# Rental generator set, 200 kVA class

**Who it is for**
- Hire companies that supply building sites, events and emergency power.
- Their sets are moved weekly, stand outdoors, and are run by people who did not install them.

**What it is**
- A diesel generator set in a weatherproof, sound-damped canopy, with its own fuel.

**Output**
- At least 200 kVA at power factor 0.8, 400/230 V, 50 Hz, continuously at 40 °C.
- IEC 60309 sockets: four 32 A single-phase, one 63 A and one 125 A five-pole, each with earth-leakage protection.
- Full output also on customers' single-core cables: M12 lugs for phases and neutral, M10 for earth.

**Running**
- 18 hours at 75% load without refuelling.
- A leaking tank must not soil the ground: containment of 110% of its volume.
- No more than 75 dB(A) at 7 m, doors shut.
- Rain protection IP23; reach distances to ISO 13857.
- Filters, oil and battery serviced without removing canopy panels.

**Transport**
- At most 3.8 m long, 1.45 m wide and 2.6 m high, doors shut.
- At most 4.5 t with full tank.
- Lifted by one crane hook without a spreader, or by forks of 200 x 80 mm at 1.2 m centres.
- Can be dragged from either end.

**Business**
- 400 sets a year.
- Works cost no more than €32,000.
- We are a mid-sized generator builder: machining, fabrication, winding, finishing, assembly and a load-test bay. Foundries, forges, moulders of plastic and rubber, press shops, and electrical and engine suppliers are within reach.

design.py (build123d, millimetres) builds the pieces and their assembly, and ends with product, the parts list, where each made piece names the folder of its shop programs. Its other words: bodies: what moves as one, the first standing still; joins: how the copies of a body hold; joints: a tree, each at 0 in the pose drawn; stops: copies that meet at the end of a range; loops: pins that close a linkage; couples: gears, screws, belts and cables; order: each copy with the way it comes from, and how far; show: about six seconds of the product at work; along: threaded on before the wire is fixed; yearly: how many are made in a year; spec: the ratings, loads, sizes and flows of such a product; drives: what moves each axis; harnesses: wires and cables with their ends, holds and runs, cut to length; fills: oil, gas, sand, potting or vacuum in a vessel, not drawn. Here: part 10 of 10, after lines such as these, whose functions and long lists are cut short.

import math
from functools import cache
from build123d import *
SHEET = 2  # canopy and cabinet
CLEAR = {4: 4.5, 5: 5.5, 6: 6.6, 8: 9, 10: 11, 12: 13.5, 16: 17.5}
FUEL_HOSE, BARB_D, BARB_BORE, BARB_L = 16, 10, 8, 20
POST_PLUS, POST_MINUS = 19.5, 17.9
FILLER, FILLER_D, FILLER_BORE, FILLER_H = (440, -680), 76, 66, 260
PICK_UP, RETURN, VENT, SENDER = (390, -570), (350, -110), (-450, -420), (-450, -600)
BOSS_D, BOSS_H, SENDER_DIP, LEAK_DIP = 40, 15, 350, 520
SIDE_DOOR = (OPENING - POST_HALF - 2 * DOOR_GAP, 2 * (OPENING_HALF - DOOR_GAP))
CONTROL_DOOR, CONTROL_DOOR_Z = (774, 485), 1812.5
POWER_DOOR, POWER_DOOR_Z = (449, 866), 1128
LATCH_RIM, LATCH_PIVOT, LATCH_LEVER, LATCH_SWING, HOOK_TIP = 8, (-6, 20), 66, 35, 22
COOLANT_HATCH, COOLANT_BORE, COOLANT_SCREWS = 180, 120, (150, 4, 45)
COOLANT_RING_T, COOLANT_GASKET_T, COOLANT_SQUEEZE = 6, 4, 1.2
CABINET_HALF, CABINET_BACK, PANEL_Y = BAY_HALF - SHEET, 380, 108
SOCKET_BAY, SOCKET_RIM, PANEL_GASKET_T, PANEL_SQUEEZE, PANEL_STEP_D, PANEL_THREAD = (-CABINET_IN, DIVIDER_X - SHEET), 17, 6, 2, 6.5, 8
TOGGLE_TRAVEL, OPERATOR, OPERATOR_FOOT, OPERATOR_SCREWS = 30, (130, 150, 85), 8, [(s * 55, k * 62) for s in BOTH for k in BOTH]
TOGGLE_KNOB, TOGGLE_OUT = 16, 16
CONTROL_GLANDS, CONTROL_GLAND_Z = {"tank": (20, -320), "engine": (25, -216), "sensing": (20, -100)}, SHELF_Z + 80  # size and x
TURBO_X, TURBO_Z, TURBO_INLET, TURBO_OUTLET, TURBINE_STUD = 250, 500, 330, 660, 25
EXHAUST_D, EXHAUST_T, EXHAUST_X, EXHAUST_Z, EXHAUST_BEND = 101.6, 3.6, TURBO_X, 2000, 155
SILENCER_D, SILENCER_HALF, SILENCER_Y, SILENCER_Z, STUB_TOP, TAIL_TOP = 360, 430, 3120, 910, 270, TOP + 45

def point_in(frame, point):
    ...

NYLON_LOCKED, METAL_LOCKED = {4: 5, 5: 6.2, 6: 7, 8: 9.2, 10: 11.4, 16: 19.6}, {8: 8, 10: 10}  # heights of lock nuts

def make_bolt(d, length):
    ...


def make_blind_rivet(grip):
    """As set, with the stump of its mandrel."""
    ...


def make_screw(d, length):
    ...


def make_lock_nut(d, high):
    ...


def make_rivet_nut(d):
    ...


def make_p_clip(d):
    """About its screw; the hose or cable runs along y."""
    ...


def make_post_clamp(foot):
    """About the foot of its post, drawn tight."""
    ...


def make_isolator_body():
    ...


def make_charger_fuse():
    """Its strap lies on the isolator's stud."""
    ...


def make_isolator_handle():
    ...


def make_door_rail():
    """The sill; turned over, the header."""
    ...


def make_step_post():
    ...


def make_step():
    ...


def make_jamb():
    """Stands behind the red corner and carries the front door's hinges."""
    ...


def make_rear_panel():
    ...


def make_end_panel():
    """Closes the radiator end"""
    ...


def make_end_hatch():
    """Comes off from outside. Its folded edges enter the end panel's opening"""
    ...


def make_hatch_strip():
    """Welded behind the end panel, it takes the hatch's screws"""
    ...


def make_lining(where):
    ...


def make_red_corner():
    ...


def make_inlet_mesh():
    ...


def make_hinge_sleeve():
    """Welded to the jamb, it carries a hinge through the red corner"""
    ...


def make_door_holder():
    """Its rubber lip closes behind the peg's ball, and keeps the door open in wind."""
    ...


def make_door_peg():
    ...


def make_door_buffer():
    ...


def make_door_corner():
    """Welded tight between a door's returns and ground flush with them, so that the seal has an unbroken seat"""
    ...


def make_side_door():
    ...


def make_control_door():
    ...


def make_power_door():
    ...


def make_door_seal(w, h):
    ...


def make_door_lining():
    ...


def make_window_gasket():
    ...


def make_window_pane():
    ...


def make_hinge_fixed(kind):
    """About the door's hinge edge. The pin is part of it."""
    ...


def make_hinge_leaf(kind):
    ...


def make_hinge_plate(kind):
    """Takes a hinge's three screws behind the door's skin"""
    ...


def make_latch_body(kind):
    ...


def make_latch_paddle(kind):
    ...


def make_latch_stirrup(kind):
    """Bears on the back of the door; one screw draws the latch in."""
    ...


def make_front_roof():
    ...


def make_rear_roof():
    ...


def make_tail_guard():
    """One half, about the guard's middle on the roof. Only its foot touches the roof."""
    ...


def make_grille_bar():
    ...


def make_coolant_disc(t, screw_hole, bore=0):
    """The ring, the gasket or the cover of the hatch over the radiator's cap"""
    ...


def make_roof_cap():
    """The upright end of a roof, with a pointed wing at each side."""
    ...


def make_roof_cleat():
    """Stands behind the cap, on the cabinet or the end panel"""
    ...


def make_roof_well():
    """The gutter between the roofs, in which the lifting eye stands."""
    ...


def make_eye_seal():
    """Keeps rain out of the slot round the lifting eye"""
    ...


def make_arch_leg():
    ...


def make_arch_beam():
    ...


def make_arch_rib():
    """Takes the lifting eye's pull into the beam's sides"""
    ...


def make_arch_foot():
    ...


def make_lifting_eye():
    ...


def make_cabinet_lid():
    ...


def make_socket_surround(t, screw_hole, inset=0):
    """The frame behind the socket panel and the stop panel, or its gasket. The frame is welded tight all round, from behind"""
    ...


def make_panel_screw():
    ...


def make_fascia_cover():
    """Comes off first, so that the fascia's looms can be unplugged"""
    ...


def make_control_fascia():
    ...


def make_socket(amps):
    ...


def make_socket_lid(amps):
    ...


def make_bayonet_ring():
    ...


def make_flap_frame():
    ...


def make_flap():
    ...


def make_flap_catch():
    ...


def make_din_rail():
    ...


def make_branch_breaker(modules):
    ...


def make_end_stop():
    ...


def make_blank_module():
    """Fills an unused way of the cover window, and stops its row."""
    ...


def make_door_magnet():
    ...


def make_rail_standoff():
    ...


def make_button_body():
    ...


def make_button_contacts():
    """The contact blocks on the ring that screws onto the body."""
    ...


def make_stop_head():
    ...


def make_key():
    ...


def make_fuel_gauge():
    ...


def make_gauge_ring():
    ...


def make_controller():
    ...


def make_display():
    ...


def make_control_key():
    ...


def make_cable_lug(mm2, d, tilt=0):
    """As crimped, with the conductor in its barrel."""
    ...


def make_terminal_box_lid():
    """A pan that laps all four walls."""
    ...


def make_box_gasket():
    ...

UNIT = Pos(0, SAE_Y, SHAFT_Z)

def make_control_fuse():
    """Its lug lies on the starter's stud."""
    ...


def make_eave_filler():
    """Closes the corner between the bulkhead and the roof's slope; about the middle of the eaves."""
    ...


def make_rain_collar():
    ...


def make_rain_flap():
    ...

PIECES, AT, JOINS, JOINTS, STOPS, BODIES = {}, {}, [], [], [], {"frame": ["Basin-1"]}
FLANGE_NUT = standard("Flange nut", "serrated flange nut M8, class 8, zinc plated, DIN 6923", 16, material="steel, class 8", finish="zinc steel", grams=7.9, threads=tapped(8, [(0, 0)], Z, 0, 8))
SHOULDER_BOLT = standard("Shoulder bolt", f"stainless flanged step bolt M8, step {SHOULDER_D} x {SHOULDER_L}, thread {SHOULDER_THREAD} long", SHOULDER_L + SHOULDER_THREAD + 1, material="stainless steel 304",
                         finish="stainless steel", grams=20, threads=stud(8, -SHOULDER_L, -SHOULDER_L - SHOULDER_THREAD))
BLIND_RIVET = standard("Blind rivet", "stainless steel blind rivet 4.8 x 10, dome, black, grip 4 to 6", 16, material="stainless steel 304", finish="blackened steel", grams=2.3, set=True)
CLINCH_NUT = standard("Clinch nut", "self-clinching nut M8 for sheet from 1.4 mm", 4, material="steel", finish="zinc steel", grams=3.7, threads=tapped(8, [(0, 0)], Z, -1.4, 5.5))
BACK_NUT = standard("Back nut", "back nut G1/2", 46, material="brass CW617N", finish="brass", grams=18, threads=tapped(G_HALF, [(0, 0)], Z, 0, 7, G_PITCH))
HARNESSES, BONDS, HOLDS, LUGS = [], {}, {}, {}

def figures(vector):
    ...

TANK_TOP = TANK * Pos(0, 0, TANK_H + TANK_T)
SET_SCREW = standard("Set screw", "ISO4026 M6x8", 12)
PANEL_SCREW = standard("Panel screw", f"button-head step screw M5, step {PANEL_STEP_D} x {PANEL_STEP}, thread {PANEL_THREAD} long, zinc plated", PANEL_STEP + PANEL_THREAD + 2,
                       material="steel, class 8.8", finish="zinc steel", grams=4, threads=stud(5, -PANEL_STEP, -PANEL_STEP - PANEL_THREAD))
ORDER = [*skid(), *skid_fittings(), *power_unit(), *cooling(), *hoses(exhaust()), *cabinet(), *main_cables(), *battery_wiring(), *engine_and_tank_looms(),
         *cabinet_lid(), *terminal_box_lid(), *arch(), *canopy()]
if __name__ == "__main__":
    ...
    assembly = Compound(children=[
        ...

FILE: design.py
        AT["Panel gasket"][0] * make_socket_surround(PANEL_GASKET_T, PANEL_STEP_D, 1),  # Panel gasket-1
        *[place * make_panel_screw() for place in AT["Panel screw"]],  # Panel screw
        *[place * make_socket(32) for place in AT["Socket 32 A"]],  # Socket 32 A
        *[place * make_socket_lid(32) for place in AT["Socket lid 32 A"]],  # Socket lid 32 A
        AT["Socket 125 A"][0] * make_socket(125),  # Socket 125 A-1
        AT["Socket lid 125 A"][0] * make_socket_lid(125),  # Socket lid 125 A-1
        AT["Bayonet ring"][0] * make_bayonet_ring(),  # Bayonet ring-1
        AT["Socket 63 A"][0] * make_socket(63),  # Socket 63 A-1
        AT["Socket lid 63 A"][0] * make_socket_lid(63),  # Socket lid 63 A-1
        *[place * make_flap_frame() for place in AT["Flap frame"]],  # Flap frame
        *[place * make_flap() for place in AT["Flap"]],  # Flap
        *[place * make_flap_catch() for place in AT["Flap catch"]],  # Flap catch
        *[place * make_rail_standoff() for place in AT["Rail standoff"]],  # Rail standoff
        *[place * make_din_rail() for place in AT["DIN rail"]],  # DIN rail
        *[place * make_branch_breaker(2) for place in AT["Branch breaker 32 A"]],  # Branch breaker 32 A
        *[place * make_end_stop() for place in AT["End stop"]],  # End stop
        *[place * make_blank_module() for place in AT["Blank module"]],  # Blank module
        AT["Branch breaker 125 A"][0] * make_branch_breaker(6),  # Branch breaker 125 A-1
        AT["Branch breaker 63 A"][0] * make_branch_breaker(4),  # Branch breaker 63 A-1
        *[place * make_button_body() for place in AT["Stop button body"]],  # Stop button body
        *[place * make_stop_head() for place in AT["Stop head"]],  # Stop head
        *[place * make_button_contacts() for place in AT["Stop button contacts"]],  # Stop button contacts
        AT["Control fascia"][0] * make_control_fascia(),  # Control fascia-1
        AT["Controller"][0] * make_controller(),  # Controller-1
        AT["Fuel gauge"][0] * make_fuel_gauge(),  # Fuel gauge-1
        AT["Gauge ring"][0] * make_gauge_ring(),  # Gauge ring-1
        AT["Display"][0] * make_display(),  # Display-1
        AT["Start key"][0] * make_control_key(),  # Start key-1
        AT["Stop key"][0] * make_control_key(),  # Stop key-1
        AT["Key switch body"][0] * make_button_body(),  # Key switch body-1
        AT["Key"][0] * make_key(),  # Key-1
        AT["Key switch contacts"][0] * make_button_contacts(),  # Key switch contacts-1
        AT["Fascia cover"][0] * make_fascia_cover(),  # Fascia cover-1
        AT["Power door"][0] * make_power_door(),  # Power door-1
        AT["Door magnet"][0] * make_door_magnet(),  # Door magnet-1
        *[place * make_hinge_fixed("End") for place in AT["End hinge fixed"]],  # End hinge fixed
        *[place * make_hinge_leaf("End") for place in AT["End hinge leaf"]],  # End hinge leaf
        *[place * make_hinge_plate("End") for place in AT["End hinge plate"]],  # End hinge plate
        *[place * make_door_buffer() for place in AT["Door buffer"]],  # Door buffer
        *[place * make_latch_body("End") for place in AT["End latch body"]],  # End latch body
        *[place * make_latch_paddle("End") for place in AT["End latch paddle"]],  # End latch paddle
        *[place * make_latch_stirrup("End") for place in AT["End latch stirrup"]],  # End latch stirrup
        *[place * make_screw(5, 8) for place in AT["Screw M5x8"]],  # Screw M5x8
        AT["Power door seal"][0] * make_door_seal(*POWER_DOOR),  # Power door seal-1
        AT["Control door"][0] * make_control_door(),  # Control door-1
        AT["Window gasket"][0] * make_window_gasket(),  # Window gasket-1
        AT["Window pane"][0] * make_window_pane(),  # Window pane-1
        AT["Control door seal"][0] * make_door_seal(*CONTROL_DOOR),  # Control door seal-1
        *[place * make_bolt(8, 16) for place in AT["Bolt M8x16"]],  # Bolt M8x16
        AT["Isolator body"][0] * make_isolator_body(),  # Isolator body-1
        AT["Isolator handle"][0] * make_isolator_handle(),  # Isolator handle-1
        *[place * make_lock_nut(10, NYLON_LOCKED[10]) for place in AT["Lock nut M10"]],  # Lock nut M10
        AT["Charger fuse"][0] * make_charger_fuse(),  # Charger fuse-1
        AT["Plus clamp"][0] * make_post_clamp(POST_PLUS),  # Plus clamp-1
        *[place * make_cable_lug(70, 8) for place in AT["Cable lug 70 M8"]],  # Cable lug 70 M8
        AT["Minus clamp"][0] * make_post_clamp(POST_MINUS),  # Minus clamp-1
        AT["Control fuse"][0] * make_control_fuse(),  # Control fuse-1
        AT["P-clip 6"][0] * make_p_clip(6),  # P-clip 6-1
        AT["Cabinet lid"][0] * make_cabinet_lid(),  # Cabinet lid-1
        *[place * make_roof_cleat() for place in AT["Roof cleat"]],  # Roof cleat
        AT["Terminal box lid"][0] * make_terminal_box_lid(),  # Terminal box lid-1
        AT["Box gasket"][0] * make_box_gasket(),  # Box gasket-1
        AT["Arch beam"][0] * make_arch_beam(),  # Arch beam-1
        AT["Lifting eye"][0] * make_lifting_eye(),  # Lifting eye-1
        *[place * make_arch_rib() for place in AT["Arch rib"]],  # Arch rib
        *[place * make_arch_leg() for place in AT["Arch leg"]],  # Arch leg
        *[place * make_arch_foot() for place in AT["Arch foot"]],  # Arch foot
        *[place * make_bolt(16, 40) for place in AT["Bolt M16x40"]],  # Bolt M16x40
        *[place * make_step_post() for place in AT["Step post"]],  # Step post
        *[place * make_door_rail() for place in AT["Door rail"]],  # Door rail
        *[place * make_rear_panel() for place in AT["Rear panel"]],  # Rear panel
        *[place * make_jamb() for place in AT["Jamb"]],  # Jamb
        *[place * make_step() for place in AT["Step"]],  # Step
        *[place * make_blind_rivet(3 + SHEET) for place in AT["Blind rivet"]],  # Blind rivet
        *[place * make_door_holder() for place in AT["Door holder"]],  # Door holder
        *[place * make_lining("Rear") for place in AT["Rear lining"]],  # Rear lining
        *[place * make_red_corner() for place in AT["Red corner"]],  # Red corner
        *[place * make_rivet_nut(5) for place in AT["Rivet nut M5"]],  # Rivet nut M5
        *[place * make_rivet_nut(6) for place in AT["Rivet nut M6"]],  # Rivet nut M6
        *[place * make_inlet_mesh() for place in AT["Inlet mesh"]],  # Inlet mesh
        *[place * make_hinge_sleeve() for place in AT["Hinge sleeve"]],  # Hinge sleeve
        *[place * make_side_door() for place in AT["Side door"]],  # Side door
        *[place * make_door_corner() for place in AT["Side door corner"]],  # Side door corner
        *[place * make_door_corner() for place in AT["End door corner"]],  # End door corner
        *[place * make_hinge_fixed("Side") for place in AT["Side hinge fixed"]],  # Side hinge fixed
        *[place * make_hinge_leaf("Side") for place in AT["Side hinge leaf"]],  # Side hinge leaf
        *[place * make_hinge_plate("Side") for place in AT["Side hinge plate"]],  # Side hinge plate
        *[place * make_door_peg() for place in AT["Door peg"]],  # Door peg
        *[place * make_latch_body("Side") for place in AT["Side latch body"]],  # Side latch body
        *[place * make_latch_paddle("Side") for place in AT["Side latch paddle"]],  # Side latch paddle
        *[place * make_latch_stirrup("Side") for place in AT["Side latch stirrup"]],  # Side latch stirrup
        *[place * make_door_lining() for place in AT["Door lining"]],  # Door lining
        *[place * make_door_seal(*SIDE_DOOR) for place in AT["Side door seal"]],  # Side door seal
        *[place * make_screw(8, 16) for place in AT["Screw M8x16"]],  # Screw M8x16
        AT["End panel"][0] * make_end_panel(),  # End panel-1
        *[place * make_hatch_strip() for place in AT["Hatch strip"]],  # Hatch strip
        AT["End hatch"][0] * make_end_hatch(),  # End hatch-1
        AT["End lining"][0] * make_lining("End"),  # End lining-1
        AT["Roof well"][0] * make_roof_well(),  # Roof well-1
        AT["Eye seal"][0] * make_eye_seal(),  # Eye seal-1
        AT["Front roof"][0] * make_front_roof(),  # Front roof-1
        *[place * make_roof_cap() for place in AT["Roof cap"]],  # Roof cap
        *[place * make_lining("Roof") for place in AT["Roof lining"]],  # Roof lining
        AT["Rear roof"][0] * make_rear_roof(),  # Rear roof-1
        AT["Coolant ring"][0] * make_coolant_disc(COOLANT_RING_T, 5, COOLANT_BORE),  # Coolant ring-1
        *[place * make_grille_bar() for place in AT["Grille bar"]],  # Grille bar
        *[place * make_eave_filler() for place in AT["Eave filler"]],  # Eave filler
        AT["Coolant gasket"][0] * make_coolant_disc(COOLANT_GASKET_T, CLEAR[5], COOLANT_BORE),  # Coolant gasket-1
        AT["Coolant hatch"][0] * make_coolant_disc(SHEET, CLEAR[5]),  # Coolant hatch-1
        AT["Rain collar"][0] * make_rain_collar(),  # Rain collar-1
        AT["Rain flap"][0] * make_rain_flap(),  # Rain flap-1
        *[place * make_tail_guard() for place in AT["Tail guard"]],  # Tail guard
    ])

SHOWN_DOORS = {"right front door": 165, "right rear door": 150, "control door": 120, "power door": 120}

product = {
    "name": "Canopied diesel generator set, 220 kVA",
    "yearly": 400,
    "pieces": PIECES,
    "bodies": BODIES,
    "joins": JOINS,
    "joints": JOINTS,
    "stops": STOPS,
    # Both belts are poly-V. A sprung idler tensions the fan's; the charger is drawn out in its slots and clamped by two bolts.
    "couples": [{"follows": "fan", "drive": "crank", "between": ["Fan pulley-1", "Crankshaft-1"], "belt": "Fan belt-1"},
                {"follows": "idler", "drive": "crank", "between": ["Idler pulley-1", "Crankshaft-1"], "belt": "Fan belt-1", "crossed": True},
                {"follows": "charger", "drive": "crank", "between": ["Charger pulley-1", "Crankshaft-1"], "belt": "Charger belt-1"}],
    # 200 kW at 1,500 rpm; the alternator takes 190 kW, or 1,210 N m
    "drives": [{"joint": "crank", "by": ["Engine block-1", "Crankshaft-1"], "rated": 1270, "peak": 1400, "speed": 9000, "brake": False},
               {"joint": "breaker operator", "by": ["Operator case-1", "Operator fork-1"], "rated": 150, "peak": 250, "speed": 60, "brake": False}],
    "loops": [{"between": ["breaker operator", "main breaker"], "type": "slot", "axis": [1, 0, 0], "along": [0, 1, 0],
               "at": figures(point_in(AT["Operator case"][0], (0, -TOGGLE_TRAVEL / 2, TOGGLE_OUT)))}],
    "fills": [{"in": "Tank trough-1", "of": "diesel oil", "litres": 815}],
    # Supplies and loads, with the harnesses that carry them
    # 400/230 V, 318 A, from the stator: Stator leads, links, Main cables, 400 A breaker set to 320 A, bars, load studs.
    #   Sockets: Socket taps, 200 A feeder breaker, Socket feeders, 250 A block, Feeds, a residual-current breaker each (4 x 32 A, 63 A, 125 A), Socket wires.
    #     The feeder breaker opens at once from 500 A, or 600 A at worst, under the 950 A (660 A when hot) that the alternator sustains: in 20 ms, where a 6 mm2 feed bears 0.8 s.
    #   Earth leakage on any outlet returns by the Earth link; its toroid feeds the controller, which trips the main breaker at 30 mA to 3 A, as set.
    #   Measuring: Sensing leads to the regulator, its fuses, Sensing cable to the controller; current transformers by the Power section loom.
    # 92 V, 4 A, from the auxiliary winding: Exciter leads, regulator, exciter field (6.2 A).
    # 49 A DC from the exciter's rotor: Armature leads, diode bridge, Field leads, four field coils in series.
    # 12 V, 110 Ah, from the battery: Battery plus, isolator, Starter cable; back by the block and Battery minus. Charger, 75 A: Charger cable, fused 100 A.
    #   Control, fused 15 A: Engine loom to the relay board, which feeds the engine's ECU (governor, oil, coolant and speed sensors) and the starter relay's coil (2 A): 10 A in cranking.
    #   The starter relay feeds the solenoid (60 A to pull in, 15 A to hold) straight from the starter's battery stud.
    #   Controller: Controller loom. Key, fuel gauge, upper stop: Fascia loom. Lower stop: Panel stop loom. Level sender, bund switch: Tank loom.
    #   Door interlock, and the breaker's shunt trip (2 A) and motor operator (2 A): Power section loom.
    #   Both stops lie in series; either stops the engine and trips the breaker.
    # Earth: the neutral is linked to the earth bar; Frame, Cabinet, Engine and Alternator earth (70 mm2), Socket earths, panel, fascia and wall bonds, and door braids.
    #   Roofs, end panel and side doors carry nothing electric.
    # Both fans are driven by the crankshaft and have no leads.
    "harnesses": HARNESSES,
    "order": ORDER,
    "show": [{"move": {f"{name} latch": LATCH_SWING for name in SHOWN_DOORS}, "seconds": 0.3},
             {"move": SHOWN_DOORS, "seconds": 1.4},
             {"move": {"key": 90, "breaker window 2": 80, "socket lid 5": 110}, "seconds": 0.5},
             {"move": {"power door": 0}, "seconds": 0.8},
             {"move": {"power door latch": 0, "crank": 180, "rain flap": 70}, "seconds": 0.5},
             {"move": {"crank": 720, "breaker operator": TOGGLE_TRAVEL}, "seconds": 1, "steady": True},
             {"move": {"crank": 1800}, "seconds": 2, "steady": True}],
    "spec": {
        "volts": 400, "amps": 318, "hz": 50, "watts": 176000, "ka": 3.2, "watts_lost": 14000, "cooling": "IC01", "ip": "IP23",
        "grams": 3709000,
        "size": [3434, 1274, 2400],
        "mates": [["Engine block-1", "SAE housing 3"], ["Adaptor-1", "SAE adaptor 3"], ["Crankshaft-1", "SAE flywheel 11.5"], ["Coupling disc-3", "SAE disc 11.5"],
                  ["Socket 32 A-1", "CEE 32 3 socket"], ["Socket 63 A-1", "CEE 63 5 socket"], ["Socket 125 A-1", "CEE 125 5 socket"],
                  ["DIN rail-1", "DIN rail"], ["Branch breaker 63 A-1", "DIN foot"], ["Stop panel-1", "22 mm hole"], ["Middle bar-1", "bar end 40"],
                  ["Current transformer-2", "CT window 40"], ["Battery-1", "battery post +"],
                  ["Cabinet shell-1", "gland hole M25", [CONTROL_GLANDS["engine"][1], CABINET_BACK, CONTROL_GLAND_Z], [0, 1, 0]]],
        "hot": {"Exhaust manifold-1": 520},
        "flows": [{"of": "exhaust gas", "bar": 0.07, "in": list(point_in(UNIT, (TURBO_X, TURBO_OUTLET + 10, TURBO_Z))), "out": [-EXHAUST_X, SILENCER_Y, TAIL_TOP - 10], "bore": 90},
                  {"of": "diesel oil", "bar": 0, "in": list(point_in(TANK_TOP, (*FILLER, FILLER_H - 30))), "out": list(point_in(TANK_TOP, (*PICK_UP, BOSS_H + BARB_L))), "bore": 7}],
        "loads": [{"on": "Lifting eye-1", "newtons": 38500, "way": [0, 0, 1]}, {"joint": "crank", "newton_metres": 1270}],
    },
}
